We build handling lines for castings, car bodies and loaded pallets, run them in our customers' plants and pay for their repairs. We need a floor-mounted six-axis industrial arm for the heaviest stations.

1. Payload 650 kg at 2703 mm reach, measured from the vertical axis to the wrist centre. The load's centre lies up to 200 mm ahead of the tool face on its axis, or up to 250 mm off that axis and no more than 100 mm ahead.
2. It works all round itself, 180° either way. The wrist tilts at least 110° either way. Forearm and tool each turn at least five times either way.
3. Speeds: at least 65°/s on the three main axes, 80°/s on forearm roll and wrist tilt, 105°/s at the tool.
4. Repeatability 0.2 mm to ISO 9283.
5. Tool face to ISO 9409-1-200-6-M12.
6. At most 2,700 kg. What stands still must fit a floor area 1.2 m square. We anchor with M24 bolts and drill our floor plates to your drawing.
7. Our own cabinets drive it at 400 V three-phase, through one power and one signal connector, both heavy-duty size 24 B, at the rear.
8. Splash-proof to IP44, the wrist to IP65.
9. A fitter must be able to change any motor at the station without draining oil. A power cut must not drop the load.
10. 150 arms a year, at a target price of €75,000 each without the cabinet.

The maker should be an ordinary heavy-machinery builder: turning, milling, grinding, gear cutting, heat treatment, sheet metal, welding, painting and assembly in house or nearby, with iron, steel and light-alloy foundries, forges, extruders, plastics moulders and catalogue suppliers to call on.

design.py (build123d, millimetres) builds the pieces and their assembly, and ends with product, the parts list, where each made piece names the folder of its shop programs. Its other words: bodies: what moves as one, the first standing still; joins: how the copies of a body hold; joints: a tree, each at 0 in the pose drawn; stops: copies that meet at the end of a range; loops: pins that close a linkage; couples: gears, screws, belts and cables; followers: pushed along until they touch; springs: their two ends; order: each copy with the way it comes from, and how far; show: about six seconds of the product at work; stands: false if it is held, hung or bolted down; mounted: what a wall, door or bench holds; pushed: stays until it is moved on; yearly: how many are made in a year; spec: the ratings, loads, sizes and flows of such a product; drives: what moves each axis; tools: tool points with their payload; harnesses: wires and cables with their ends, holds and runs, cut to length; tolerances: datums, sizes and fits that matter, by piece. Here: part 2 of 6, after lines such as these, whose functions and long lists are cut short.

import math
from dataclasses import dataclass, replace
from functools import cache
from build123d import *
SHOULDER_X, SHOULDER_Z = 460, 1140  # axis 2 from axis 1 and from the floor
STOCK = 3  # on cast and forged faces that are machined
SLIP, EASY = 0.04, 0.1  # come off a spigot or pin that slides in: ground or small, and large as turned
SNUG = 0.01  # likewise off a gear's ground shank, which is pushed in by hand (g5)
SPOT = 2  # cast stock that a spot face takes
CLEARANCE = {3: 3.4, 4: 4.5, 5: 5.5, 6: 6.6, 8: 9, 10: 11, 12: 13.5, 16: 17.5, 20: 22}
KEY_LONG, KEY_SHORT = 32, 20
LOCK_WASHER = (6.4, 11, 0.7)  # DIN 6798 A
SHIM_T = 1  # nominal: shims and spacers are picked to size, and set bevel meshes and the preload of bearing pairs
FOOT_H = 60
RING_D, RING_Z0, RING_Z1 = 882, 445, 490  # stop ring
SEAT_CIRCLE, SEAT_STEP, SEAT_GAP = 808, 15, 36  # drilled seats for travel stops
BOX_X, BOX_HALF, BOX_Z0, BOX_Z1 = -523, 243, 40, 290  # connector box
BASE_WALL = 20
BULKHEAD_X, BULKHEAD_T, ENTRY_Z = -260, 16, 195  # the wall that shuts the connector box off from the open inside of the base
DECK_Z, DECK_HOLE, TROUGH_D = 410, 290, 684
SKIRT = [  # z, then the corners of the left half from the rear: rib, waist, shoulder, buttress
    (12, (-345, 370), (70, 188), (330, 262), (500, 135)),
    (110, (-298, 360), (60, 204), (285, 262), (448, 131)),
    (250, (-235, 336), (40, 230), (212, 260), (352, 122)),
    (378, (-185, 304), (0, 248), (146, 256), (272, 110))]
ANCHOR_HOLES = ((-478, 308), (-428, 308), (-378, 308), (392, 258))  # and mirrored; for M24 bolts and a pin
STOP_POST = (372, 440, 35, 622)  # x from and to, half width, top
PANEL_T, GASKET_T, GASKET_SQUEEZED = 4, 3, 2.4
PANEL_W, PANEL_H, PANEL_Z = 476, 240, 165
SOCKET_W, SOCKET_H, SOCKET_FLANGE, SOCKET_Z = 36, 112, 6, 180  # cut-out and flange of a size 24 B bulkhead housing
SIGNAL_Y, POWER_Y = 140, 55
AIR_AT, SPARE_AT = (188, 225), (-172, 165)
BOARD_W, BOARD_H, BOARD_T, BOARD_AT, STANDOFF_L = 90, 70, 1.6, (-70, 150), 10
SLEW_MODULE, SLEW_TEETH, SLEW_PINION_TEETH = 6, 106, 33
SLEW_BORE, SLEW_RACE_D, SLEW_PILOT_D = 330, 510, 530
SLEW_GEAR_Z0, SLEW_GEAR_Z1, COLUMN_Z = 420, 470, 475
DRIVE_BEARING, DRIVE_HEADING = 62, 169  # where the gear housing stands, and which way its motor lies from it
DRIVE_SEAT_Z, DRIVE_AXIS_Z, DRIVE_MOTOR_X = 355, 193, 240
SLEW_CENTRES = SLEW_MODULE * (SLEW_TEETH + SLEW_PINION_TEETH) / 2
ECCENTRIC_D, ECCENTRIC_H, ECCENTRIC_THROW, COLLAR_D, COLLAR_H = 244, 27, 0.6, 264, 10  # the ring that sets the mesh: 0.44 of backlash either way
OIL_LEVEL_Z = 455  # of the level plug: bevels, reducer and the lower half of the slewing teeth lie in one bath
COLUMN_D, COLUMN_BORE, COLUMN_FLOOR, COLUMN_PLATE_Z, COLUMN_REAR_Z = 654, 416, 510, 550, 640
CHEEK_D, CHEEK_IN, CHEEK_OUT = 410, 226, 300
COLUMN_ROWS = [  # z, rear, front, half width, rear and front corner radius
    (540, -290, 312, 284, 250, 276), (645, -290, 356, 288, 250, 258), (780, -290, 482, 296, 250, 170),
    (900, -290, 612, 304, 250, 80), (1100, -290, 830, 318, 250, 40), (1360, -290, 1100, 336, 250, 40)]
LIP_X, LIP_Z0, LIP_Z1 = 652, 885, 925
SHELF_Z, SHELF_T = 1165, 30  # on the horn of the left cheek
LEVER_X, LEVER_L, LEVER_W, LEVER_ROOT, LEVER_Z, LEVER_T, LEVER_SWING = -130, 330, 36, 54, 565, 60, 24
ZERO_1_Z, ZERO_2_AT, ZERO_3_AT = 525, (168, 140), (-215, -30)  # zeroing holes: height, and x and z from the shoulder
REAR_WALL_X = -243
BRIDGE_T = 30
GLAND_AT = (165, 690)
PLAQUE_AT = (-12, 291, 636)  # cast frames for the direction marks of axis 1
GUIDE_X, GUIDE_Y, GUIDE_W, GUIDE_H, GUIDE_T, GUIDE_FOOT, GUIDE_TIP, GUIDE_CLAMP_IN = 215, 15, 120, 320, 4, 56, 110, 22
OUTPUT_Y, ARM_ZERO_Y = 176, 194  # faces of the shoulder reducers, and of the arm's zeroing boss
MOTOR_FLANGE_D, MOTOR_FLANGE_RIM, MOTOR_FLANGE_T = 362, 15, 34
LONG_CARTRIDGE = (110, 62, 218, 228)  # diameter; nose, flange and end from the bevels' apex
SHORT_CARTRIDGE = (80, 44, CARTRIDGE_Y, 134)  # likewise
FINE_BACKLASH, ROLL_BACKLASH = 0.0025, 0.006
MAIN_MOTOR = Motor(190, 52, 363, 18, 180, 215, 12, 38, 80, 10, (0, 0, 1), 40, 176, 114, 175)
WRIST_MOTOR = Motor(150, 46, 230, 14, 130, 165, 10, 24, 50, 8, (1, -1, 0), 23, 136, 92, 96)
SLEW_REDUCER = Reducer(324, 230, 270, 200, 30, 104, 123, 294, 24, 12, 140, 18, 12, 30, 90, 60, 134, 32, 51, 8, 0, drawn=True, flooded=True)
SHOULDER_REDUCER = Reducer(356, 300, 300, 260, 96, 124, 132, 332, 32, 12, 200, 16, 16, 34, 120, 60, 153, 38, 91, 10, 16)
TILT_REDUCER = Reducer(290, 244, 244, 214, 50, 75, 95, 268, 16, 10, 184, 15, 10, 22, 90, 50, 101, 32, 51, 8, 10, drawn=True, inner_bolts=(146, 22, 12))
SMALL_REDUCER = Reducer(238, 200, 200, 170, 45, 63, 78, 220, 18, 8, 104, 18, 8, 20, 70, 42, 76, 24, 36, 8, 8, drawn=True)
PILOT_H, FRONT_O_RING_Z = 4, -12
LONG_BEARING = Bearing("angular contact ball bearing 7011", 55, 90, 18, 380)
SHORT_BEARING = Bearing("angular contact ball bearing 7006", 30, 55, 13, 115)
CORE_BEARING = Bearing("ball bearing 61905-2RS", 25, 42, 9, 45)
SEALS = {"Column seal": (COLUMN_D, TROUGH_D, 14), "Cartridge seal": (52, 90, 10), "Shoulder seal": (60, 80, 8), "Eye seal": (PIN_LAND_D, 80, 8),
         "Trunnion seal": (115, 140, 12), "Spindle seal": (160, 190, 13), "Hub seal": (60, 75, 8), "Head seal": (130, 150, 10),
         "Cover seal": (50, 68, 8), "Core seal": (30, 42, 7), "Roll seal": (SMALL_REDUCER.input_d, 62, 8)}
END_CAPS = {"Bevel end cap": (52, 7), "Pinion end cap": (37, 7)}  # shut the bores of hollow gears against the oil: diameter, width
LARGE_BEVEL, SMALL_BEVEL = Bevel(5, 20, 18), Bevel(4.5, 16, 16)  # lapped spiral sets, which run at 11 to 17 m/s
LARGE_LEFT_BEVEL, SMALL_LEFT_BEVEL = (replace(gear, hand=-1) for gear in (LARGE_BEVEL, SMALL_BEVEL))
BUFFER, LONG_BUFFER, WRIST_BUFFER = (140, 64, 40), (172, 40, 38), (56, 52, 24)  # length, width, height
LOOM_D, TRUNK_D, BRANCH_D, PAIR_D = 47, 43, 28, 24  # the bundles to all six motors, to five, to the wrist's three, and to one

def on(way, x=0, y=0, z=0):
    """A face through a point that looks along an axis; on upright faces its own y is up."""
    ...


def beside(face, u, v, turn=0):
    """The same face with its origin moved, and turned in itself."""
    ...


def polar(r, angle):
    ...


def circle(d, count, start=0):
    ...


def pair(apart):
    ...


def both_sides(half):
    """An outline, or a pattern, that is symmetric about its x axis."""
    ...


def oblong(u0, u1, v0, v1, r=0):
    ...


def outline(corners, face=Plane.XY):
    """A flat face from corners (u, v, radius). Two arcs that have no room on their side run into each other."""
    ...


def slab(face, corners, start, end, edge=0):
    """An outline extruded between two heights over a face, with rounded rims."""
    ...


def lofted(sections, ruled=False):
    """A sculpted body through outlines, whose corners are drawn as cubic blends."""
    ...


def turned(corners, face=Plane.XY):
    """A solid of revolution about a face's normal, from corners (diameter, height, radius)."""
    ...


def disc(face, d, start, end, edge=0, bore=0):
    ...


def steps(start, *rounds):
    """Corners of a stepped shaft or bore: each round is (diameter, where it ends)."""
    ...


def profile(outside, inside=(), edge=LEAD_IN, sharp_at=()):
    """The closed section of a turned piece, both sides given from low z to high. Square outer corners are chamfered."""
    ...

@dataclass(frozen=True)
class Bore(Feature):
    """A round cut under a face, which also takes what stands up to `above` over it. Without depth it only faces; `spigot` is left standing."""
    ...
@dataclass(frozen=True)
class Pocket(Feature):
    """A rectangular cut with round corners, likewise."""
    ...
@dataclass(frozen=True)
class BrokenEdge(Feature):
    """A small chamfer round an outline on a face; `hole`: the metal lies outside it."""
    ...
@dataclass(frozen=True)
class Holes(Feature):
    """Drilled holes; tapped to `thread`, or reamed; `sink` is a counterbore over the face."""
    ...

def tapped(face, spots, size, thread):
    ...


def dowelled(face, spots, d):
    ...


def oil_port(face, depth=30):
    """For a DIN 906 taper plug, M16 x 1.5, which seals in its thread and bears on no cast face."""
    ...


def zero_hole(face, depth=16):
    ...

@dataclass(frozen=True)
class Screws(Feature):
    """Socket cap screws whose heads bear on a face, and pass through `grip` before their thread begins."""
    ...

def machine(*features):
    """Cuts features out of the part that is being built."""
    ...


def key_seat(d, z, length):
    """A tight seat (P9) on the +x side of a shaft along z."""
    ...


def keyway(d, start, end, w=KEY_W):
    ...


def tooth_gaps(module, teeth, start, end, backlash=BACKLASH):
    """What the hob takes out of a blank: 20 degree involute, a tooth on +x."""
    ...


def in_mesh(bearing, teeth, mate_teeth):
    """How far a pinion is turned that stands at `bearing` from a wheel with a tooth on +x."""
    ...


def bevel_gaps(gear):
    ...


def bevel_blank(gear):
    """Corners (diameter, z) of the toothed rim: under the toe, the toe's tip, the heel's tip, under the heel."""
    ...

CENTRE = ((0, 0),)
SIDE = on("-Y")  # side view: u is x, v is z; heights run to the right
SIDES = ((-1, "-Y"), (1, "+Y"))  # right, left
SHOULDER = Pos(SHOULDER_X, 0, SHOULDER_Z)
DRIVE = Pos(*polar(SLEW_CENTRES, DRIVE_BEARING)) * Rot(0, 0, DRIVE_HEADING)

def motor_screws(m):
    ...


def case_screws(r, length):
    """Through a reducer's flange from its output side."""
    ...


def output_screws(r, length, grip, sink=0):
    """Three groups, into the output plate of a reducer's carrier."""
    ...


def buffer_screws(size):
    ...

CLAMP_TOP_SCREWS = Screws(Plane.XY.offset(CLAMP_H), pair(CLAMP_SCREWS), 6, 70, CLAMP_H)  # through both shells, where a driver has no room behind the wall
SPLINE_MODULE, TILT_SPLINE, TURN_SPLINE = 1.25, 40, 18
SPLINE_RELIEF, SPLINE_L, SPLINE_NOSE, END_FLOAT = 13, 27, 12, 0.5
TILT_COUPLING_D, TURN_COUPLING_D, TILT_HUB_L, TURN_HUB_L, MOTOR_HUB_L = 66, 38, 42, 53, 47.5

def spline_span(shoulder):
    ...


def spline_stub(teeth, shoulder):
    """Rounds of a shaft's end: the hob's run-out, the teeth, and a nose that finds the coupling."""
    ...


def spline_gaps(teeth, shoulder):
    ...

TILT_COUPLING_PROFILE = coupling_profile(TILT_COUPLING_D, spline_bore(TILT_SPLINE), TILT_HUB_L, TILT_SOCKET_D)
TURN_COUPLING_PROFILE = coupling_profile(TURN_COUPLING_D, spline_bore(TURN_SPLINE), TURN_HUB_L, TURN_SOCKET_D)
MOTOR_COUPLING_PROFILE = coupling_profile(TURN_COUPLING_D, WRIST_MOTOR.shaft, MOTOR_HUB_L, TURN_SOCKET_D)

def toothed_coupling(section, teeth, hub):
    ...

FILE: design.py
def make_tilt_coupling():
    return toothed_coupling(TILT_COUPLING_PROFILE, TILT_SPLINE, TILT_HUB_L)


def make_turn_coupling():
    return toothed_coupling(TURN_COUPLING_PROFILE, TURN_SPLINE, TURN_HUB_L)


def make_motor_coupling():
    with BuildPart() as coupling:
        add(turned(MOTOR_COUPLING_PROFILE))
        add(keyway(WRIST_MOTOR.shaft, 0, MOTOR_HUB_L, WRIST_MOTOR.keyway), mode=Mode.SUBTRACT)
    return coupling.part


# ================================================================ bevel gears in their cartridges (axes 1, 5 and 6)
LONG_D, LONG_NOSE, LONG_SEAT, LONG_END = LONG_CARTRIDGE
SHORT_D, SHORT_NOSE, SHORT_SEAT, SHORT_END = SHORT_CARTRIDGE
LOCK_NUT, LONG_NUT = (55, 2, 75, 13), 193  # KMK 11: thread, pitch, diameter, width; it clamps both inner rings on their spacer
LOCK_SCREW_Z = 7.5
LONG_THREAD = (*LOCK_NUT[:2], LONG_NUT + 3, LONG_NUT + 15)
LONG_SCREWS = Screws(Plane.XY.offset(LONG_END), circle(124, 6), 6, 20, LONG_END - LONG_SEAT)
LONG_FIT, LONG_BARREL = 66, 104  # depth of the cartridge's seat, and its diameter beyond
LOCK_KEY_HOLE = Holes(on("+X", LONG_D / 2, 0, LONG_NUT + LOCK_SCREW_Z), CENTRE, 8, 12)  # a hex key reaches the nut's locking screw through it
SHORT_SCREWS = Screws(Plane.XY.offset(SHORT_END), circle(98, 6, 30), 6, 20, SHORT_END - SHORT_SEAT)
LONG_CARTRIDGE_PROFILE = profile(steps(LONG_NOSE, (LONG_BARREL, LONG_SEAT - LONG_FIT + 6), (LONG_D - SLIP, LONG_SEAT + SHIM_T), (138, LONG_END)),
                                 steps(LONG_NOSE, (LONG_BEARING.seat, LONG_NOSE + LONG_BEARING.w), (82, LONG_NUT - LONG_BEARING.w), (LONG_BEARING.seat, LONG_END)))
SHORT_CARTRIDGE_PROFILE = profile(steps(SHORT_NOSE, (70, 54), (SHORT_D - SLIP, SHORT_SEAT + SHIM_T), (112, SHORT_END)),
                                  steps(SHORT_NOSE, (SHORT_BEARING.seat, SHORT_NOSE + SHORT_BEARING.w), (49, SHORT_END - SHORT_BEARING.w), (SHORT_BEARING.seat, SHORT_END)))
CROSS_SPACER_PROFILE = profile(*(steps(SHORT_NOSE + SHORT_BEARING.w, (d, SHORT_END - SHORT_BEARING.w)) for d in (37, SHORT_BEARING.bore + 0.2)), 0.5)
LONG_SPACER_ENDS = (LONG_NOSE + LONG_BEARING.w, LONG_NUT - LONG_BEARING.w)
LONG_SPACER_PROFILE = profile(*(steps(LONG_SPACER_ENDS[0], (d, LONG_SPACER_ENDS[1])) for d in (64, LONG_BEARING.bore + 0.2)), 0.5)
LARGE_TOE, *LARGE_RIM = bevel_blank(LARGE_BEVEL)
_, *SMALL_RIM = bevel_blank(SMALL_BEVEL)
DISH_Z = 45
LARGE_DISH = [(LARGE_RIM[0][0] - 1, LARGE_RIM[0][1]), LARGE_TOE, (LARGE_TOE[0], DISH_Z)]  # room for the small pair inside the large
LONG_JOURNAL = [*LARGE_RIM, *steps(LARGE_RIM[-1][1], (64, LONG_NOSE), (LONG_BEARING.journal, LONG_NUT - 1), (51.8, LONG_THREAD[2]), (LONG_THREAD[0], LONG_THREAD[3] - 1.5))]
SLEEVE_STUB, CORE_FRONT, CORE_STUB = LONG_END + 3, DISH_Z + 9, LONG_END + 62
SLEEVE_END = spline_span(SLEEVE_STUB)[1] + SPLINE_NOSE
CROSS_GEAR_Z, CROSS_END = 143, 163

MOTOR_BEVEL_SEAT, MOTOR_BEVEL_END = DRIVE_MOTOR_X - MAIN_MOTOR.shaft_l - 2, DRIVE_MOTOR_X - 8
BEVEL_CAP_D, BEVEL_CAP_W = END_CAPS["Bevel end cap"]
MOTOR_BEVEL_PROFILE = profile([*LONG_JOURNAL, *steps(LONG_THREAD[3], (SEALS["Cartridge seal"][0], MOTOR_BEVEL_END))],
                              [*LARGE_DISH, *steps(DISH_Z, (BEVEL_CAP_D, DISH_Z + BEVEL_CAP_W), (46, MOTOR_BEVEL_SEAT), (MAIN_MOTOR.shaft, MOTOR_BEVEL_END))], sharp_at=[MOTOR_BEVEL_SEAT])
SLEEVE_BEVEL_PROFILE = profile([*LONG_JOURNAL, *steps(LONG_THREAD[3], (SEALS["Cartridge seal"][0], SLEEVE_STUB), *spline_stub(TILT_SPLINE, SLEEVE_STUB))],
                               [*LARGE_DISH, *steps(DISH_Z, (CORE_BEARING.seat, CORE_FRONT + CORE_BEARING.w), (36, SLEEVE_END - CORE_BEARING.w), (CORE_BEARING.seat, SLEEVE_END))],
                               sharp_at=[SLEEVE_STUB, SLEEVE_STUB + SPLINE_RELIEF])
LARGE_WHEEL_SEAT = 58
LARGE_WHEEL_END, SMALL_WHEEL_END = LARGE_WHEEL_SEAT + 44, SHORT_NOSE + 32
LARGE_WHEEL_PROFILE = profile([*LARGE_RIM, *steps(LARGE_RIM[-1][1], (48, LARGE_WHEEL_SEAT), (TILT_REDUCER.bore - SNUG, LARGE_WHEEL_END))], [*LARGE_DISH, (0, DISH_Z), (0, LARGE_WHEEL_END)])
CORE_BEVEL_PROFILE = profile([*SMALL_RIM, *steps(SMALL_RIM[-1][1], (SEALS["Core seal"][0], CORE_FRONT), (CORE_BEARING.journal, SLEEVE_END), (23.9, SLEEVE_END + 1.3), (CORE_BEARING.bore, CORE_STUB),
                                                 *spline_stub(TURN_SPLINE, CORE_STUB))], sharp_at=[CORE_STUB, CORE_STUB + SPLINE_RELIEF])
CROSS_BEVEL_PROFILE = profile([*SMALL_RIM, *steps(SMALL_RIM[-1][1], (37, SHORT_NOSE), (SHORT_BEARING.bore, CROSS_END - 0.5))])
SMALL_WHEEL_PROFILE = profile([*SMALL_RIM, *steps(SMALL_RIM[-1][1], (37, SHORT_NOSE), (SMALL_REDUCER.bore - SNUG, SMALL_WHEEL_END))])
LARGE_WHEEL_KEY = key_seat(TILT_REDUCER.bore, 83, KEY_LONG)
SMALL_WHEEL_KEY = key_seat(SMALL_REDUCER.bore, 63, KEY_SHORT)
# One way round, a spiral pulls its wheel into mesh with up to 0.7 kN: a screw draws each wheel against the end of its reducer's input.
LARGE_DRAW_SCREW = Screws(on("-Z", z=DISH_Z), CENTRE, 8, 80, LARGE_WHEEL_SEAT + TILT_REDUCER.socket - DISH_Z)
SMALL_DRAW_SCREW = Screws(on("-Z", z=SMALL_RIM[0][1]), CENTRE, 8, 70, SHORT_NOSE + SMALL_REDUCER.socket - SMALL_RIM[0][1])
CROSS_KEY = key_seat(SHORT_BEARING.bore, 149, KEY_SHORT)
WASHER_T = 4
CROSS_END_SCREW = Screws(Plane.XY.offset(CROSS_END + WASHER_T), CENTRE, 8, 20, WASHER_T + 0.5)


def long_cartridge_seat(face):
    """In a housing, from a face that looks along the pinion with its origin at the apex."""
    return [Bore(face.offset(LONG_SEAT), LONG_D, LONG_FIT, True), LONG_SCREWS.tapped.at(face.location)]


def short_cartridge_seat(face):
    return [Bore(face.offset(SHORT_SEAT), SHORT_D, 72, True), SHORT_SCREWS.tapped.at(face.location)]


def make_long_cartridge():
    with BuildPart() as cartridge:
        add(turned(LONG_CARTRIDGE_PROFILE))
        machine(LONG_SCREWS.clear, LOCK_KEY_HOLE)
    return cartridge.part


def make_short_cartridge():
    with BuildPart() as cartridge:
        add(turned(SHORT_CARTRIDGE_PROFILE))
        machine(SHORT_SCREWS.clear)
    return cartridge.part


def shim(bore, d, screws):
    with BuildPart() as ring:
        with BuildSketch():
            Circle(d / 2)
            Circle(bore / 2 + 0.2, mode=Mode.SUBTRACT)
            with Locations(*screws.spots):
                Circle(CLEARANCE[screws.size] / 2, mode=Mode.SUBTRACT)
        extrude(amount=SHIM_T)
    return ring.part


def make_long_shim():
    return shim(LONG_D, 138, LONG_SCREWS)


def make_short_shim():
    return shim(SHORT_D, 112, SHORT_SCREWS)


def make_long_spacer():
    return finished(turned(LONG_SPACER_PROFILE), [])


def make_cross_spacer():
    return finished(turned(CROSS_SPACER_PROFILE), [])


def make_motor_bevel():
    with BuildPart() as gear:
        add(turned(MOTOR_BEVEL_PROFILE))
        add(bevel_gaps(LARGE_LEFT_BEVEL), mode=Mode.SUBTRACT)
        add(keyway(MAIN_MOTOR.shaft, MOTOR_BEVEL_SEAT - 1, MOTOR_BEVEL_END, MAIN_MOTOR.keyway), mode=Mode.SUBTRACT)
    return gear.part


def keyed_bevel(section, teeth, *features):
    with BuildPart() as gear:
        add(turned(section))
        add(bevel_gaps(teeth), mode=Mode.SUBTRACT)
        machine(*features)
    return gear.part


def splined_bevel(section, teeth, spline, shoulder):
    with BuildPart() as gear:
        add(turned(section))
        add([*bevel_gaps(teeth), spline_gaps(spline, shoulder)], mode=Mode.SUBTRACT)
    return gear.part


def make_sleeve_bevel():
    return splined_bevel(SLEEVE_BEVEL_PROFILE, LARGE_LEFT_BEVEL, TILT_SPLINE, SLEEVE_STUB)


def make_large_bevel_wheel():
    return keyed_bevel(LARGE_WHEEL_PROFILE, LARGE_BEVEL, LARGE_WHEEL_KEY, LARGE_DRAW_SCREW.clear)


def make_core_bevel():
    return splined_bevel(CORE_BEVEL_PROFILE, SMALL_LEFT_BEVEL, TURN_SPLINE, CORE_STUB)


def make_cross_bevel():
    return keyed_bevel(CROSS_BEVEL_PROFILE, SMALL_BEVEL, CROSS_KEY, CROSS_END_SCREW.tapped)


def make_small_bevel_wheel():
    return keyed_bevel(SMALL_WHEEL_PROFILE, SMALL_LEFT_BEVEL, SMALL_WHEEL_KEY, SMALL_DRAW_SCREW.clear)


# ================================================================ axis 1 drive (x toward its motor)
SLEW_OUTPUT = Pos(0, 0, DRIVE_SEAT_Z + SLEW_REDUCER.flange_from)
DRIVE_AXIS = on("+X", z=DRIVE_AXIS_Z)
SLEW_MOTOR = on("-X", DRIVE_MOTOR_X, 0, DRIVE_AXIS_Z).location * Rot(0, 0, 180)  # sockets up
DRIVE_JOINT_Z, DRIVE_FLANGE_T = SLEW_OUTPUT.position.Z - SLEW_REDUCER.flange_to, 41
DRIVE_RECESS = SLEW_REDUCER.length - SLEW_REDUCER.flange_to + 1
DRIVE_BOLTS = case_screws(SLEW_REDUCER, 90).at(SLEW_OUTPUT)
DRIVE_CASE_SCREWS = replace(DRIVE_BOLTS, spots=DRIVE_BOLTS.spots[9:] + DRIVE_BOLTS.spots[:2])
DRIVE_MOUNT_SCREWS = Screws(on("-Z", z=DRIVE_JOINT_Z - DRIVE_FLANGE_T), tuple((u, -v) for u, v in DRIVE_BOLTS.spots[2:9]), 12, 140, DRIVE_BOLTS.grip + DRIVE_FLANGE_T, SPOT)
DRIVE_PORTS = [on("-X", -88, 0, 165), on("-Z", z=105)]  # to look at the bevels' mesh, and the drain
JACK_X, JACK_LUG_Z0, JACK_LUG_Z1, JACK_EAR_Z0, JACK_EAR_Z1 = -179, 205, 268, 380, 412
JACK_SCREW = Screws(on("-Z", JACK_X, 0, JACK_LUG_Z0), CENTRE, 16, 200, JACK_EAR_Z0 - JACK_LUG_Z0, SPOT)  # carries the drive while its screws are slack and the eccentric is turned
BEVEL_HOUSING_CUTS = [
    Bore(on("+Z", z=DRIVE_JOINT_Z), SLEW_REDUCER.d + 4), Bore(on("+Z", z=DRIVE_JOINT_Z), SLEW_REDUCER.back, DRIVE_RECESS, True), DRIVE_CASE_SCREWS.tapped,
    replace(DRIVE_MOUNT_SCREWS, grip=DRIVE_FLANGE_T).clear,
    Pocket(DRIVE_AXIS.offset(DRIVE_MOTOR_X), 200, 200, 11), Bore(DRIVE_AXIS.offset(DRIVE_MOTOR_X), MAIN_MOTOR.spigot, PILOT_H, True),
    Bore(DRIVE_AXIS.offset(DRIVE_MOTOR_X - PILOT_H), 142, DRIVE_MOTOR_X - PILOT_H - LONG_SEAT), *long_cartridge_seat(DRIVE_AXIS),
    motor_screws(MAIN_MOTOR).tapped_through(20).at(SLEW_MOTOR), *map(oil_port, DRIVE_PORTS), replace(JACK_SCREW, grip=JACK_LUG_Z1 - JACK_LUG_Z0).clear]
SLEW_PINION_TURN = in_mesh(DRIVE_BEARING, SLEW_PINION_TEETH, SLEW_TEETH) - DRIVE_HEADING
SLEW_PINION_Z0, SLEW_PINION_Z1 = (z - SLEW_OUTPUT.position.Z for z in (SLEW_GEAR_Z0, SLEW_GEAR_Z1))
SLEW_PINION_PROFILE = profile(steps(0, (178, SLEW_PINION_Z0), (SLEW_MODULE * (SLEW_PINION_TEETH + 2), SLEW_PINION_Z1)), steps(0, (SLEW_REDUCER.pilot, SLEW_PINION_Z1)))
SLEW_PINION_SCREWS = output_screws(SLEW_REDUCER, 90, 68, SLEW_PINION_Z1 - 68)
# The reducer's spigot stands in an eccentric ring, drawn at the middle of its travel. A tommy bar in its collar turns the pinion into mesh.
ECCENTRIC = Rot(0, 0, DRIVE_BEARING) * Pos(SLEW_CENTRES, -ECCENTRIC_THROW, DRIVE_SEAT_Z)
ECCENTRIC_O_RING_Z = 19
ECCENTRIC_PROFILE = profile(steps(0, (COLLAR_D, COLLAR_H - 0.2), (ECCENTRIC_D - SLIP, ECCENTRIC_O_RING_Z - 1.4), (ECCENTRIC_D - 3.2, ECCENTRIC_O_RING_Z + 1.4), (ECCENTRIC_D - SLIP, ECCENTRIC_H)),
                            steps(0, (SLEW_REDUCER.front - 4, ECCENTRIC_H)))
ECCENTRIC_CUTS = [Bore(on("-Z", y=ECCENTRIC_THROW), SLEW_REDUCER.front, ECCENTRIC_H + 1, True, 1),
                  *(Holes(on("+X", COLLAR_D / 2, 0, COLLAR_H / 2), CENTRE, 5, 8).at(Rot(0, 0, a)) for a in range(0, 360, 20))]


def bevel_housing_casting():
    with BuildPart() as housing:
        under = DRIVE_JOINT_Z - DRIVE_FLANGE_T - SPOT
        add(turned([(0, 196), (170, 196), (262, 214, 12), (266, under, 4), (SLEW_REDUCER.d, under, 6), (SLEW_REDUCER.d, DRIVE_JOINT_Z + STOCK), (0, DRIVE_JOINT_Z + STOCK)]))
        add(slab(Plane.XY, oblong(-84, 84, -82, 82, 30), 108, 230, 12))
        add(slab(DRIVE_AXIS, oblong(-79, 79, -80, 79, 22), 0, DRIVE_MOTOR_X - 10))
        add(slab(DRIVE_AXIS, oblong(-95, 95, -95, 95, 12), DRIVE_MOTOR_X - 20, DRIVE_MOTOR_X + STOCK))
        add(slab(Plane.XY, oblong(JACK_X - 19, -120, -22, 22, 8), JACK_LUG_Z0 - SPOT, JACK_LUG_Z1, 5))
        add([Rot(0, 0, a) * slab(SIDE, [(80, 160), (96, 160), (128, 222), (80, 222)], -7, 7) for a in (50, 135, 225, 310)])  # gussets under the bowl
        add([disc(port, 44, -10, 0, 1.5) for port in DRIVE_PORTS])
        add(turned([(0, 128), (124, 128, 4), (124, 212, 20), (222, 232, 10), *steps(240, (222, DRIVE_JOINT_Z - DRIVE_RECESS + STOCK), (SLEW_REDUCER.back - 2 * STOCK, 300))[1:], (0, 300)]), mode=Mode.SUBTRACT)
        add(turned(profile(steps(0, (113, LONG_SEAT - LONG_FIT + 2), (LONG_D - 2 * STOCK, LONG_SEAT + STOCK), (136, 260))), DRIVE_AXIS), mode=Mode.SUBTRACT)
    return housing.part


def finished(casting, cuts):
    with BuildPart() as piece:
        add(casting)
        machine(*cuts)
    return piece.part


def make_bevel_housing():
    return finished(bevel_housing_casting(), BEVEL_HOUSING_CUTS)


def make_eccentric_ring():
    return finished(turned(ECCENTRIC_PROFILE), ECCENTRIC_CUTS)


def make_slewing_pinion():
    with BuildPart() as pinion:
        add(turned(SLEW_PINION_PROFILE))
        add(tooth_gaps(SLEW_MODULE, SLEW_PINION_TEETH, SLEW_PINION_Z0 - 1, SLEW_PINION_Z1 + 1, FINE_BACKLASH), mode=Mode.SUBTRACT)
        machine(SLEW_PINION_SCREWS.clear)
    return pinion.part


# ================================================================ slewing bearing
SLEW_INNER_SCREWS = Screws(on("+Z", z=DECK_Z + 30), circle(376, 20, 9), 16, 60, 30)
SLEW_OUTER_SCREWS = Screws(on("-Z", z=SLEW_GEAR_Z0 + 18), circle(576, 20, 9), 16, 60, COLUMN_Z - SLEW_GEAR_Z0 - 18, 18)


def slewing_race(play):
    return [(SLEW_RACE_D + play, 432), (SLEW_RACE_D + 26 + play, 445), (SLEW_RACE_D + play, 458)]


def make_slewing_inner_ring():
    with BuildPart() as ring:
        add(turned([(SLEW_BORE, DECK_Z), (SLEW_RACE_D, DECK_Z), *slewing_race(0), (SLEW_RACE_D, 466), (440, 466), (430, DECK_Z + 30), (SLEW_BORE, DECK_Z + 30)]))
        machine(SLEW_INNER_SCREWS.clear)
    return ring.part


def make_slewing_outer_ring():
    with BuildPart() as ring:
        add(turned(profile(steps(SLEW_GEAR_Z0, (SLEW_MODULE * (SLEW_TEETH + 2), SLEW_GEAR_Z1), (610, COLUMN_Z), (SLEW_PILOT_D - 0.1, COLUMN_Z + PILOT_H)),
                           [(SLEW_RACE_D + 0.2, SLEW_GEAR_Z0), *slewing_race(0.2), (SLEW_RACE_D + 0.2, COLUMN_Z + PILOT_H)], sharp_at=(SLEW_GEAR_Z0, SLEW_GEAR_Z1))))
        machine(SLEW_OUTER_SCREWS.clear)
        add(tooth_gaps(SLEW_MODULE, SLEW_TEETH, SLEW_GEAR_Z0 - 1, SLEW_GEAR_Z1 + 1, FINE_BACKLASH), mode=Mode.SUBTRACT)
    return ring.part


# ================================================================ base and connector panel
PANEL = on("-X", BOX_X - GASKET_SQUEEZED, 0, PANEL_Z).location  # its inner face; u runs to the robot's right


def on_panel(y, z):
    return -y, z - PANEL_Z


PANEL_SCREWS = Screws(Plane.XY.offset(PANEL_T), (*both_sides([(u, 108) for u in (-224, -75, 75, 224)]), *pair(448)), 6, 16, PANEL_T + GASKET_SQUEEZED)
SOCKET_SPOTS = [on_panel(y, SOCKET_Z) for y in (SIGNAL_Y, POWER_Y)]
SOCKET_HOLES = tuple(both_sides([(-16, 65), (16, 65)]))
SOCKET_SCREWS = Screws(Plane.XY.offset(PANEL_T + SOCKET_FLANGE), tuple((u + a, v + b) for u, v in SOCKET_SPOTS for a, b in SOCKET_HOLES), 4, 10, SOCKET_FLANGE)
BOARD_HOLES = tuple(both_sides([(s * (BOARD_W / 2 - 6), BOARD_H / 2 - 6) for s in (-1, 1)]))
BOARD = PANEL * Pos(*on_panel(*BOARD_AT), -STANDOFF_L) * Rot(0, 180, 0)
BOARD_SCREWS = Screws(Plane.XY.offset(BOARD_T), BOARD_HOLES, 3, 5, BOARD_T)
STANDOFF_SCREWS = Screws(beside(Plane.XY.offset(PANEL_T), *on_panel(*BOARD_AT)), BOARD_HOLES, 3, 8, PANEL_T)
ENTRY, ENTRY_SIDE, ENTRY_T, ENTRY_HOLE = on("-X", BULKHEAD_X, 0, ENTRY_Z).location, 110, 30, 80  # the motors' plugs pass the hole one by one
ENTRY_SCREWS = Screws(Plane.XY.offset(ENTRY_T), circle(124, 4, 45), 6, 40, ENTRY_T)
GLAND_T = 24
GLAND_BORE = Plane((0, 0, GLAND_T / 2), z_dir=(1, 0, 1))  # leans toward the motor
GLAND_SCREWS = Screws(Plane.XY.offset(GLAND_T - 7), ((0, -24), (0, 24)), 6, 30, GLAND_T - 7, 7)
GLAND_WAY = [(0, -190), (70, -190), (32, -20), (32, 10), (0, 10)]  # cored behind it
BASE_GLAND = on("+Y", -90, 292, 326).location
BASE_EARTH = Pos(-400, 120, BOX_Z0 + BASE_WALL)
EARTH_SCREW = Screws(Plane.XY.offset(LOCK_WASHER[2]), CENTRE, 6, 10, LOCK_WASHER[2])
PANEL_EARTH = on("-Z", *on_panel(-150, 100)).location
EARTH_BAR, EARTH_BAR_SIDE, EARTH_WAYS, EARTH_PITCH = Pos(-465, -80, BOX_Z0 + BASE_WALL) * Rot(0, 0, -90), 10, 18, 9
EARTH_BAR_SCREWS = Screws(Plane.XY.offset(EARTH_BAR_SIDE), pair(EARTH_PITCH * (EARTH_WAYS + 2)), 5, 20, EARTH_BAR_SIDE)
BASE_PORT = Plane(Rot(0, 0, -25) * on("+X", 372, 0, 421).location)  # drains the trough
LEVEL_PORT, FILLER_PORT = (Plane(Rot(0, 0, DRIVE_BEARING) * port.location) for port in (on("+X", SLEW_CENTRES + 136, 0, OIL_LEVEL_Z), on("+Z", SLEW_CENTRES + 50, 0, RING_Z1 + 6)))
RING_PLATE, RING_PLATE_W, RING_PLATE_H = on("+X", RING_D / 2 + 1, 0, RING_Z0 + 22).location, 210, 26  # under the stop post
RING_PLATE_SCREWS = Screws(Plane.XY.offset(PANEL_T), (*pair(RING_PLATE_W - 22), *pair(RING_PLATE_W - 52)), 5, 12, PANEL_T)
STOP_SEATS = [a for a in (SEAT_STEP * (k + 0.5) for k in range(-12, 12)) if abs(a) > 10 and not 40 < a < 80]
SOLES = [(-391, 296, 246, 126), (-391, -296, 246, 126), (400, 0, 230, 680)]  # x, y, length, width
BASE_CUTS = [
    *(Pocket(on("-Z", x, y), length + 6, width + 6, 11) for x, y, length, width in SOLES),
    Bore(on("-Z", z=DRIVE_SEAT_Z), SLEW_REDUCER.d + 2).at(DRIVE),
    Bore(on("-Z"), COLLAR_D + 5, COLLAR_H).at(ECCENTRIC), Bore(on("-Z", z=COLLAR_H), ECCENTRIC_D, ECCENTRIC_H - COLLAR_H + 3, True).at(ECCENTRIC),
    Bore(on("+Z", z=DECK_Z + 6), SLEW_BORE + 10), Bore(on("+Z", z=DECK_Z + 6), SLEW_RACE_D + 14, 6, True, spigot=SLEW_BORE - 0.1),
    Bore(on("+Z", z=RING_Z1), TROUGH_D, 14, True, 1),
    SLEW_INNER_SCREWS.tapped_through(40), DRIVE_MOUNT_SCREWS.tapped.at(DRIVE), PANEL_SCREWS.tapped.at(PANEL), GLAND_SCREWS.tapped.at(BASE_GLAND),
    ENTRY_SCREWS.tapped_through(BULKHEAD_T).at(ENTRY), RING_PLATE_SCREWS.tapped.at(RING_PLATE),
    Holes(on("+Z", z=FOOT_H), tuple(both_sides(ANCHOR_HOLES)), 25, FOOT_H + 1),
    Holes(on("+Z", z=RING_Z1), tuple(polar(SEAT_CIRCLE / 2, a) for a in STOP_SEATS), 17.5, RING_Z1 - RING_Z0 + 1),
    *(tapped(on("-Z", z=-BASE_WALL), screws.spots, screws.size, BASE_WALL + 3).at(place) for screws, place in ((EARTH_SCREW, BASE_EARTH), (EARTH_BAR_SCREWS, EARTH_BAR))),
    oil_port(BASE_PORT, 40), oil_port(LEVEL_PORT), oil_port(FILLER_PORT), Bore(FILLER_PORT, 64), JACK_SCREW.tapped_through(JACK_EAR_Z1 - JACK_EAR_Z0).at(DRIVE),
    zero_hole(on("+X", STOP_POST[1] - 3, 0, ZERO_1_Z), STOP_POST[1] - STOP_POST[0])]


def skirt(inset, rows):
    """The flared wall of the base, or with an inset the room inside it."""
    def section(z, rib, waist, shoulder, nose):
        half = [(rib[0] + inset, rib[1] - 1.5 * inset, 30), (waist[0], waist[1] - inset, 150), (shoulder[0] - inset / 2, shoulder[1] - inset, 90), (nose[0] - 1.25 * inset, nose[1] - inset / 2, 50)]
        return outline(both_sides(half), Plane.XY.offset(z))
    return lofted([section(*row) for row in rows])


def scoops(grow):
    """Hollows in the skirt over the front anchor bolts, and for the axis 1 drive."""
    x, y = ANCHOR_HOLES[-1]
    bolts = [turned([(0, FOOT_H - 3 * grow), (140 + 2 * grow, FOOT_H - 3 * grow, 18), (230 + 2 * grow, 340), (0, 340)], on("+Z", x, s * y)) for s in (-1, 1)]
    return [*bolts, disc(Plane(DRIVE), SLEW_REDUCER.d + 40 + 2 * grow, -20, DRIVE_SEAT_Z + 17 + grow)]


def box_blend(side):
    """The hollow blend between a side of the connector box and the skirt's rib."""
    def section(z, x, y=BOX_HALF - 1, r=36):
        corners = [(x - r - 4, y), (x - r - 4, y - 8), (x + 8, y - 8), (x + 8, y + r + 4), (x, y + r + 4), (x, y, r)]
        return outline([(u, side * v, *radius) for u, v, *radius in corners], Plane.XY.offset(z))
    return lofted([section(z, rib[0] + 1) for z, rib, *_ in SKIRT]).split(Plane.XY.offset(BOX_Z0 + 5))

def base_casting():
    with BuildPart() as base:
        add(skirt(0, SKIRT))
        add(slab(SIDE, [(BOX_X, BOX_Z0), (-185, BOX_Z0), (-185, 430), (-300, 430), (-318, 300, 110), (BOX_X, BOX_Z1)], -BOX_HALF, BOX_HALF, 5))
        add([*(slab(Plane.XY, [(-512, s * 236, 8), (-512, s * 356, 30), (-330, s * 356, 60), (-270, s * 320, 10), (-270, s * 236, 8)], -STOCK, FOOT_H) for s in (-1, 1)),
             slab(Plane.XY, both_sides([(320, 200, 10), (290, 280, 10), (395, 335, 45), (508, 185, 60)]), -STOCK, FOOT_H)])
        add([*map(box_blend, (-1, 1)), slab(SIDE, [(-410, BOX_Z1 - 4), (-310, BOX_Z1 + 14), (-298, 400), (-335, 322, 120)], -7, 7, 3)])  # and the rib on the box's roof
        add(turned([(0, 335), (520, 335), (610, 372, 40), (716, 403), (730, 415), (730, RING_Z0, 6), (RING_D, RING_Z0, 4), (RING_D, RING_Z1, 3), (0, RING_Z1)]))
        add([slab(Plane(BASE_GLAND), oblong(-36, 36, -36, 36, 10), -36, 0), BASE_GLAND * slab(SIDE, [(-20, -36), (-20, -2), (-40, -2), (-135, -50), (-110, -58)], -34, 34)])
        add([*scoops(0), BASE_GLAND * turned(GLAND_WAY, GLAND_BORE)], mode=Mode.SUBTRACT)
        with BuildPart(mode=Mode.SUBTRACT):
            add(skirt(BASE_WALL, [(-10, *SKIRT[0][1:]), *SKIRT[1:-1], (DECK_Z - 38, *SKIRT[-1][1:])]))
            add(scoops(BASE_WALL), mode=Mode.SUBTRACT)
            add(slab(Plane.XY, oblong(-400, BULKHEAD_X + BULKHEAD_T, -230, 230), BOX_Z0, DECK_Z), mode=Mode.SUBTRACT)  # the box's floor and sides run on to its inner wall
        add(slab(on("-X"), oblong(-210, 210, BOX_Z0 + BASE_WALL, BOX_Z1 - 30, 25), 180, 500), mode=Mode.SUBTRACT)
        add(slab(SIDE, [(-470, 200), (-150, 200), (-150, DECK_Z - 40), (-278, DECK_Z - 40, 12), (-296, 274, 95), (-470, 270, 12)], -206, 206), mode=Mode.SUBTRACT)
        add(slab(on("-X"), oblong(-208, 208, PANEL_Z - 93, PANEL_Z + 93, 25), 490, 600), mode=Mode.SUBTRACT)
        add(slab(on("+X"), oblong(-220, 220, BOX_Z0 + 10, DECK_Z - 32), BULKHEAD_X, BULKHEAD_X + BULKHEAD_T))
        add(turned([(0, 1), (ENTRY_HOLE, 1), (ENTRY_HOLE + 8, -BULKHEAD_T - 1), (0, -BULKHEAD_T - 1)], Plane(ENTRY)), mode=Mode.SUBTRACT)
        # seat and pinion chamber of the axis 1 drive
        add(disc(Plane(DRIVE), 266, DRIVE_SEAT_Z - STOCK, RING_Z1))
        add(slab(Plane(DRIVE), [(0, 0), polar(166, 31), *(polar(190, a) for a in (45, 70, 95, 120)), polar(166, 134)], DRIVE_SEAT_Z - STOCK, 400))
        add(slab(Plane(DRIVE), oblong(JACK_X - 19, -120, -22, 22, 8), JACK_EAR_Z0, JACK_EAR_Z1, 5))
        add([disc(BASE_PORT, 44, -60, 0, 4), disc(LEVEL_PORT, 36, -14, 0, 2), disc(FILLER_PORT, 60, -12, STOCK, 2)])
        add(turned([(0, 340), (DECK_HOLE + 16, 340), (DECK_HOLE + 16, DECK_Z - 38), (DECK_HOLE, DECK_Z - 30), (DECK_HOLE, DECK_Z), (DECK_HOLE + 16, DECK_Z + 6 + STOCK),
                    (SLEW_BORE + 2 * STOCK, DECK_Z + 6 + STOCK), (SLEW_BORE + 2 * STOCK, DECK_Z + STOCK), (SLEW_RACE_D + 6, DECK_Z + STOCK), (SLEW_RACE_D + 10, DECK_Z - 5),
                    (TROUGH_D - 56, DECK_Z - 5), (TROUGH_D - 10, DECK_Z + 5, 4), (TROUGH_D - 10, 500), (0, 500)]), mode=Mode.SUBTRACT)
        add([disc(Plane(DRIVE), SLEW_REDUCER.front - 2 * STOCK, 340, COLUMN_Z - 1), disc(Plane(ECCENTRIC), ECCENTRIC_D - 2 * STOCK, -20, ECCENTRIC_H)], mode=Mode.SUBTRACT)
        # gaps between the stop seats; the seat at each side lies low
        gaps = sorted({a + s * SEAT_STEP / 2 for a in STOP_SEATS for s in (-1, 1)} - {-180, 45, 75})
        add([*(slab(beside(Plane.XY, 0, 0, a), oblong(372, 460, -SEAT_GAP / 2, SEAT_GAP / 2, 6), RING_Z1 - 16, 500) for a in gaps),
             *(slab(beside(Plane.XY, 0, 0, s * 6.5 * SEAT_STEP), oblong(366, 460, -52, 52, 6), RING_Z1 - 24, 500) for s in (-1, 1))], mode=Mode.SUBTRACT)
        x0, x1, half, top = STOP_POST
        add([slab(Plane.XY, oblong(x0, x1 - 3, -half, half, 8), RING_Z0 + 10, top, 5),
             slab(on("+X"), [(-85, RING_Z1 - 5), (85, RING_Z1 - 5), (half - 4, 570), (4 - half, 570)], x0 + 6, x1 - 14, 4),
             slab(Plane(RING_PLATE), oblong(-RING_PLATE_W / 2 - 2, RING_PLATE_W / 2 + 2, -RING_PLATE_H / 2 - 2, RING_PLATE_H / 2 + 2, 3), -22, 0)])
    return base.part


def make_base():
    return finished(base_casting(), BASE_CUTS)


def make_ring_plate():
    return finished(slab(Plane.XY, oblong(-RING_PLATE_W / 2, RING_PLATE_W / 2, -RING_PLATE_H / 2, RING_PLATE_H / 2, 3), 0, PANEL_T), [RING_PLATE_SCREWS.clear])


PANEL_THREADS = [SOCKET_SCREWS.tapped_through(PANEL_T), EARTH_SCREW.tapped_through(PANEL_T).at(PANEL_EARTH)]
PANEL_OUTLINE = oblong(-PANEL_W / 2, PANEL_W / 2, -PANEL_H / 2, PANEL_H / 2, 6)
PANEL_EDGE = BrokenEdge(on("+Z", z=PANEL_T), PANEL_OUTLINE)  # the other face lies on the gasket


def panel_flat():
    with BuildSketch() as flat:
        add(outline(PANEL_OUTLINE))
        with Locations(*SOCKET_SPOTS):
            RectangleRounded(SOCKET_W, SOCKET_H, 2, mode=Mode.SUBTRACT)
        with Locations(*PANEL_SCREWS.spots):
            Circle(CLEARANCE[6] / 2, mode=Mode.SUBTRACT)
        with Locations(on_panel(*BOARD_AT)), Locations(*BOARD_HOLES):
            Circle(CLEARANCE[3] / 2, mode=Mode.SUBTRACT)
        with Locations(on_panel(*AIR_AT), on_panel(*SPARE_AT)):
            Circle(12.5, mode=Mode.SUBTRACT)
    return flat.sketch


def make_connector_panel():
    with BuildPart() as panel:
        extrude(panel_flat(), PANEL_T)
        machine(*PANEL_THREADS, PANEL_EDGE)
    return panel.part


def make_panel_gasket():
    with BuildPart() as gasket:
        with BuildSketch():
            RectangleRounded(PANEL_W, PANEL_H, 6)
            RectangleRounded(420, 190, 25, mode=Mode.SUBTRACT)
            with Locations(*PANEL_SCREWS.spots):
                Circle(CLEARANCE[6] / 2, mode=Mode.SUBTRACT)
        extrude(amount=GASKET_T)
    return gasket.part


MODULE_PITCH = 14.7
POWER_MODULES = [(4, [(u, 0) for u in (-10, 0, 10)])] * 3 + [(2.5, both_sides([(u, 3.2) for u in (-9, 0, 9)]))] * 2 + [
    (1.6, [*both_sides([(4.8 * k - 12, 4.2) for k in range(6)]), *((4.8 * k, 0) for k in range(-2, 3))])]  # pins: 3 of 40 A, 6 of 16 A and 17 of 10 A to a module


def make_bulkhead_socket():
    return bulkhead_housing([(2.5, spot) for spot in both_sides([(u, 6.7 * (k + 0.5)) for u in (-7, 7) for k in range(6)])])


def make_power_socket():
    return bulkhead_housing([(d, (u, v + MODULE_PITCH * (k - 2.5))) for k, (d, spots) in enumerate(POWER_MODULES) for u, v in spots])


def bulkhead_housing(pins):
    with BuildPart() as housing:
        add(slab(Plane.XY, oblong(-22, 22, -71, 71, 4), 0, SOCKET_FLANGE))
        add(slab(Plane.XY, oblong(-21, 21, -59, 59, 5), SOCKET_FLANGE, 29))
        add(slab(Plane.XY, oblong(-17, 17, -55, 55, 2), -14, 0))  # contact insert
        add(slab(Plane.XY, oblong(-17, 17, -55, 55, 2), 18, 30), mode=Mode.SUBTRACT)
        with BuildSketch(Plane.XY.offset(18)):
            for d, spot in pins:
                with Locations(spot):
                    Circle(d / 2)
        extrude(amount=8)
        for s in (-1, 1):  # locking levers
            add(slab(on("+X"), [(s * 25, 9, 3), (s * 25, 21, 3), (s * 52, 40, 3), (s * 58, 30, 3)], 21, 24))
            add(slab(on("+X"), [(s * 25, 9, 3), (s * 25, 21, 3), (s * 52, 40, 3), (s * 58, 30, 3)], -24, -21))
        machine(Holes(Plane.XY.offset(SOCKET_FLANGE), SOCKET_HOLES, CLEARANCE[4], SOCKET_FLANGE + 1))
    return housing.part


def make_cable_entry():
    """Split frame on a flat gasket. Its rubber insert has a hole for each cable, drawn as one bore"""
    with BuildPart() as entry:
        add(slab(Plane.XY, oblong(-ENTRY_SIDE / 2, ENTRY_SIDE / 2, -ENTRY_SIDE / 2, ENTRY_SIDE / 2, 10), 0, ENTRY_T, 2))
        add(turned([(0, 0), (LOOM_D + 6, 0), (LOOM_D, 5), (LOOM_D, ENTRY_T - 5), (LOOM_D + 6, ENTRY_T), (0, ENTRY_T)]), mode=Mode.SUBTRACT)
        machine(ENTRY_SCREWS.clear)
    return entry.part


def make_earth_bar():
    side, ways = EARTH_BAR_SIDE, [(EARTH_PITCH * (k - (EARTH_WAYS - 1) / 2), 0) for k in range(EARTH_WAYS)]
    with BuildPart() as bar:
        Box(EARTH_PITCH * (EARTH_WAYS + 3.5), side, side, align=(Align.CENTER, Align.CENTER, Align.MIN))
        add([disc(on("+Z", x, y, side), 7, 0, 4) for x, y in ways])  # a clamping screw to each way
        machine(EARTH_BAR_SCREWS.clear, Holes(on("+Y", 0, side / 2, 4), tuple(ways), 5.4, side + 1))
    return bar.part


def make_blanking_plug():
    """Closes a hole for the user's air or field bus; its barb snaps behind the panel."""
    with BuildPart() as plug:
        add(turned([(0, 11), (22, 11), (22, -9), (24, -9), (25.8, -PANEL_T - 0.8), (24.8, -PANEL_T - 0.1), (24.8, 0), (34, 0), (34, 14, 3), (0, 14)]))
    return plug.part


def make_standoff():
    with BuildPart() as standoff:
        with BuildSketch():
            RegularPolygon(2.75, 6, major_radius=False)
            Circle(1.5, mode=Mode.SUBTRACT)
        extrude(amount=-STANDOFF_L)
    return standoff.part


def make_signal_board():
    with BuildPart() as board:
        with BuildSketch():
            Rectangle(BOARD_W, BOARD_H)
            with Locations(*BOARD_HOLES):
                Circle(1.6, mode=Mode.SUBTRACT)
        extrude(amount=BOARD_T)
    return board.part


# ================================================================ column
CHEEKS = [on(way, SHOULDER_X, s * CHEEK_OUT, SHOULDER_Z) for s, way in SIDES]  # axis 3, axis 2
SHOULDER_OUTPUTS = [cheek.location * Pos(0, 0, OUTPUT_Y - CHEEK_OUT) * Rot(0, 180, 0) for cheek in CHEEKS]
SHOULDER_MOTOR = Pos(0, 0, MOTOR_FLANGE_T) * Rot(0, 180, 0)  # on its flange
SHOULDER_GRIP = SHOULDER_REDUCER.flange_to - SHOULDER_REDUCER.flange_from
FLANGE_SCREWS = Screws(Plane.XY.offset(MOTOR_FLANGE_RIM), case_screws(SHOULDER_REDUCER, 0).spots, 12, 70, MOTOR_FLANGE_RIM + SHOULDER_GRIP)
BRIDGE_SCREWS = Screws(Plane.XY.offset(BRIDGE_T - 13), tuple(both_sides([(-92, 122), (-62, 162)])), 12, 35, BRIDGE_T - 13, 13)
BRIDGE_DOWELS = dowelled(Plane.XY, both_sides([(-77, 142)]), 16)  # both round: they take the stop's shear beyond the screws' friction
BRIDGE = Pos(LEVER_X, 0, COLUMN_REAR_Z)
LEVER = Pos(LEVER_X, 0, LEVER_Z)
NOTCH_HALF = (LEVER_X - REAR_WALL_X) * math.tan(math.radians(LEVER_SWING)) + LEVER_ROOT / 2 / math.cos(math.radians(LEVER_SWING))
COLUMN_BUFFERS = [Pos(LIP_X - 42, 0, LIP_Z1 + 24) * Rot(0, -13, 0) * Rot(0, 0, 90), Pos(78, 144, SHELF_Z) * Rot(0, 0, 90)]
GLANDS = [beside(on(way, GLAND_AT[0], s * CHEEK_OUT, GLAND_AT[1]), 0, 0, 90 + s * 55).location for s, way in SIDES]
GUIDE = Pos(GUIDE_X, GUIDE_Y, COLUMN_FLOOR)
COLUMN_EARTH, EARTH_BOSS_D = Pos(200, 122, COLUMN_FLOOR + 2), 18  # on a boss that is faced through the foot's bore
GUIDE_SCREWS = Screws(Plane.XY.offset(GUIDE_T), ((36, -36), (36, 36)), 8, 20, GUIDE_T)
GUIDE_CLAMP = Pos(0, 0, GUIDE_H) * Rot(0, -45, 0) * Pos(GUIDE_TIP - GUIDE_CLAMP_IN, 0, 0) * Rot(0, 0, -90)
GUIDE_THREADS = CLAMP_TOP_SCREWS.tapped_through(GUIDE_T).at(GUIDE_CLAMP)
COLUMN_HOSE_HOLES = [tapped(on(way, y=s * (CHEEK_OUT + STOCK)), [(-s * x, z) for x, z in ((210, 1010), (115, 910), (210, 910), (305, 910))], 8, 26) for s, way in SIDES]  # for the user's hose brackets
PLAQUES = [on(way, PLAQUE_AT[0], s * PLAQUE_AT[1], PLAQUE_AT[2]) for s, way in SIDES]
COLUMN_EARTH_SEAT = Bore(Plane(COLUMN_EARTH), EARTH_BOSS_D + 4)
COLUMN_CUTS = [
    Bore(on("-Z", z=COLUMN_Z), COLUMN_D + 12), Bore(on("-Z", z=COLUMN_Z), SLEW_PILOT_D, PILOT_H + 1, True),
    Bore(on("-Z", z=COLUMN_Z), COLUMN_D + 44, 20, True, spigot=COLUMN_D, ground=True), SLEW_OUTER_SCREWS.tapped,
    *(cut for cheek in CHEEKS for cut in (
        Bore(cheek, MOTOR_FLANGE_D + 6), Bore(cheek, SHOULDER_REDUCER.d + 0.6, SHOULDER_GRIP),
        Bore(cheek.offset(-SHOULDER_GRIP), SHOULDER_REDUCER.front, CHEEK_OUT - CHEEK_IN - SHOULDER_GRIP + 1, True),
        FLANGE_SCREWS.tapped.at(cheek.location))), *COLUMN_HOSE_HOLES,
    zero_hole(on("+X", COLUMN_D / 2 + STOCK, 0, ZERO_1_Z)), zero_hole(on("+Y", ZERO_2_AT[0], 268, ZERO_2_AT[1]), 44).at(SHOULDER),
    zero_hole(on("-Y", ZERO_3_AT[0], -CHEEK_OUT - STOCK, ZERO_3_AT[1]), CHEEK_OUT + STOCK - CHEEK_IN + 1).at(SHOULDER),
    EARTH_SCREW.tapped.at(COLUMN_EARTH), BRIDGE_SCREWS.tapped.at(BRIDGE), BRIDGE_DOWELS.at(BRIDGE), GUIDE_SCREWS.tapped_through(COLUMN_FLOOR - COLUMN_Z).at(GUIDE), *(GLAND_SCREWS.tapped.at(place) for place in GLANDS),
    buffer_screws(BUFFER).tapped.at(COLUMN_BUFFERS[0]), buffer_screws(BUFFER).tapped_through(SHELF_T).at(COLUMN_BUFFERS[1]),
    *(tapped(on(way, x, s * y, 580), CENTRE, 16, 22) for s, way in SIDES for x, y in ((GLAND_AT[0] - 20, CHEEK_OUT), (-128, 286)))]  # for fork lift pockets


def column_body(inset=0, half_width=None):
    def section(z, rear, front, half, rear_r, front_r):
        half = half_width or half - inset
        rear, rear_r = (-COLUMN_BORE / 2 - 4, 200) if half_width else (rear + inset, rear_r - inset)
        corners = [(rear, half, rear_r), (front - 1.4 * inset, half, min(front_r - inset, half - 20))]
        return outline(both_sides(corners), Plane.XY.offset(COLUMN_FLOOR if half_width and z < COLUMN_PLATE_Z else z))
    return lofted([section(*row) for row in COLUMN_ROWS])


def cheek_outline(horn):
    """Side view of a cheek: up the front, round the hub, down the back. The left one carries the horn for the arm's rear buffer."""
    r, x, z = CHEEK_D / 2, SHOULDER_X, SHOULDER_Z
    crown = [(x + r + 9, z + r, r), (x - r * math.tan(math.radians(28)), z + r, r)]
    back = [(238, 1178, 70), (0, 1188, 45), (-4, 1110, 45), (70, 1010, 120), (66, 860, 160)] if horn else []
    return [(-128, 500, 20), (560, 500, 20), (560, LIP_Z0 - 15, 20), (LIP_X, LIP_Z0, 20), *crown, *back, (-128, COLUMN_REAR_Z - 5, 30)]
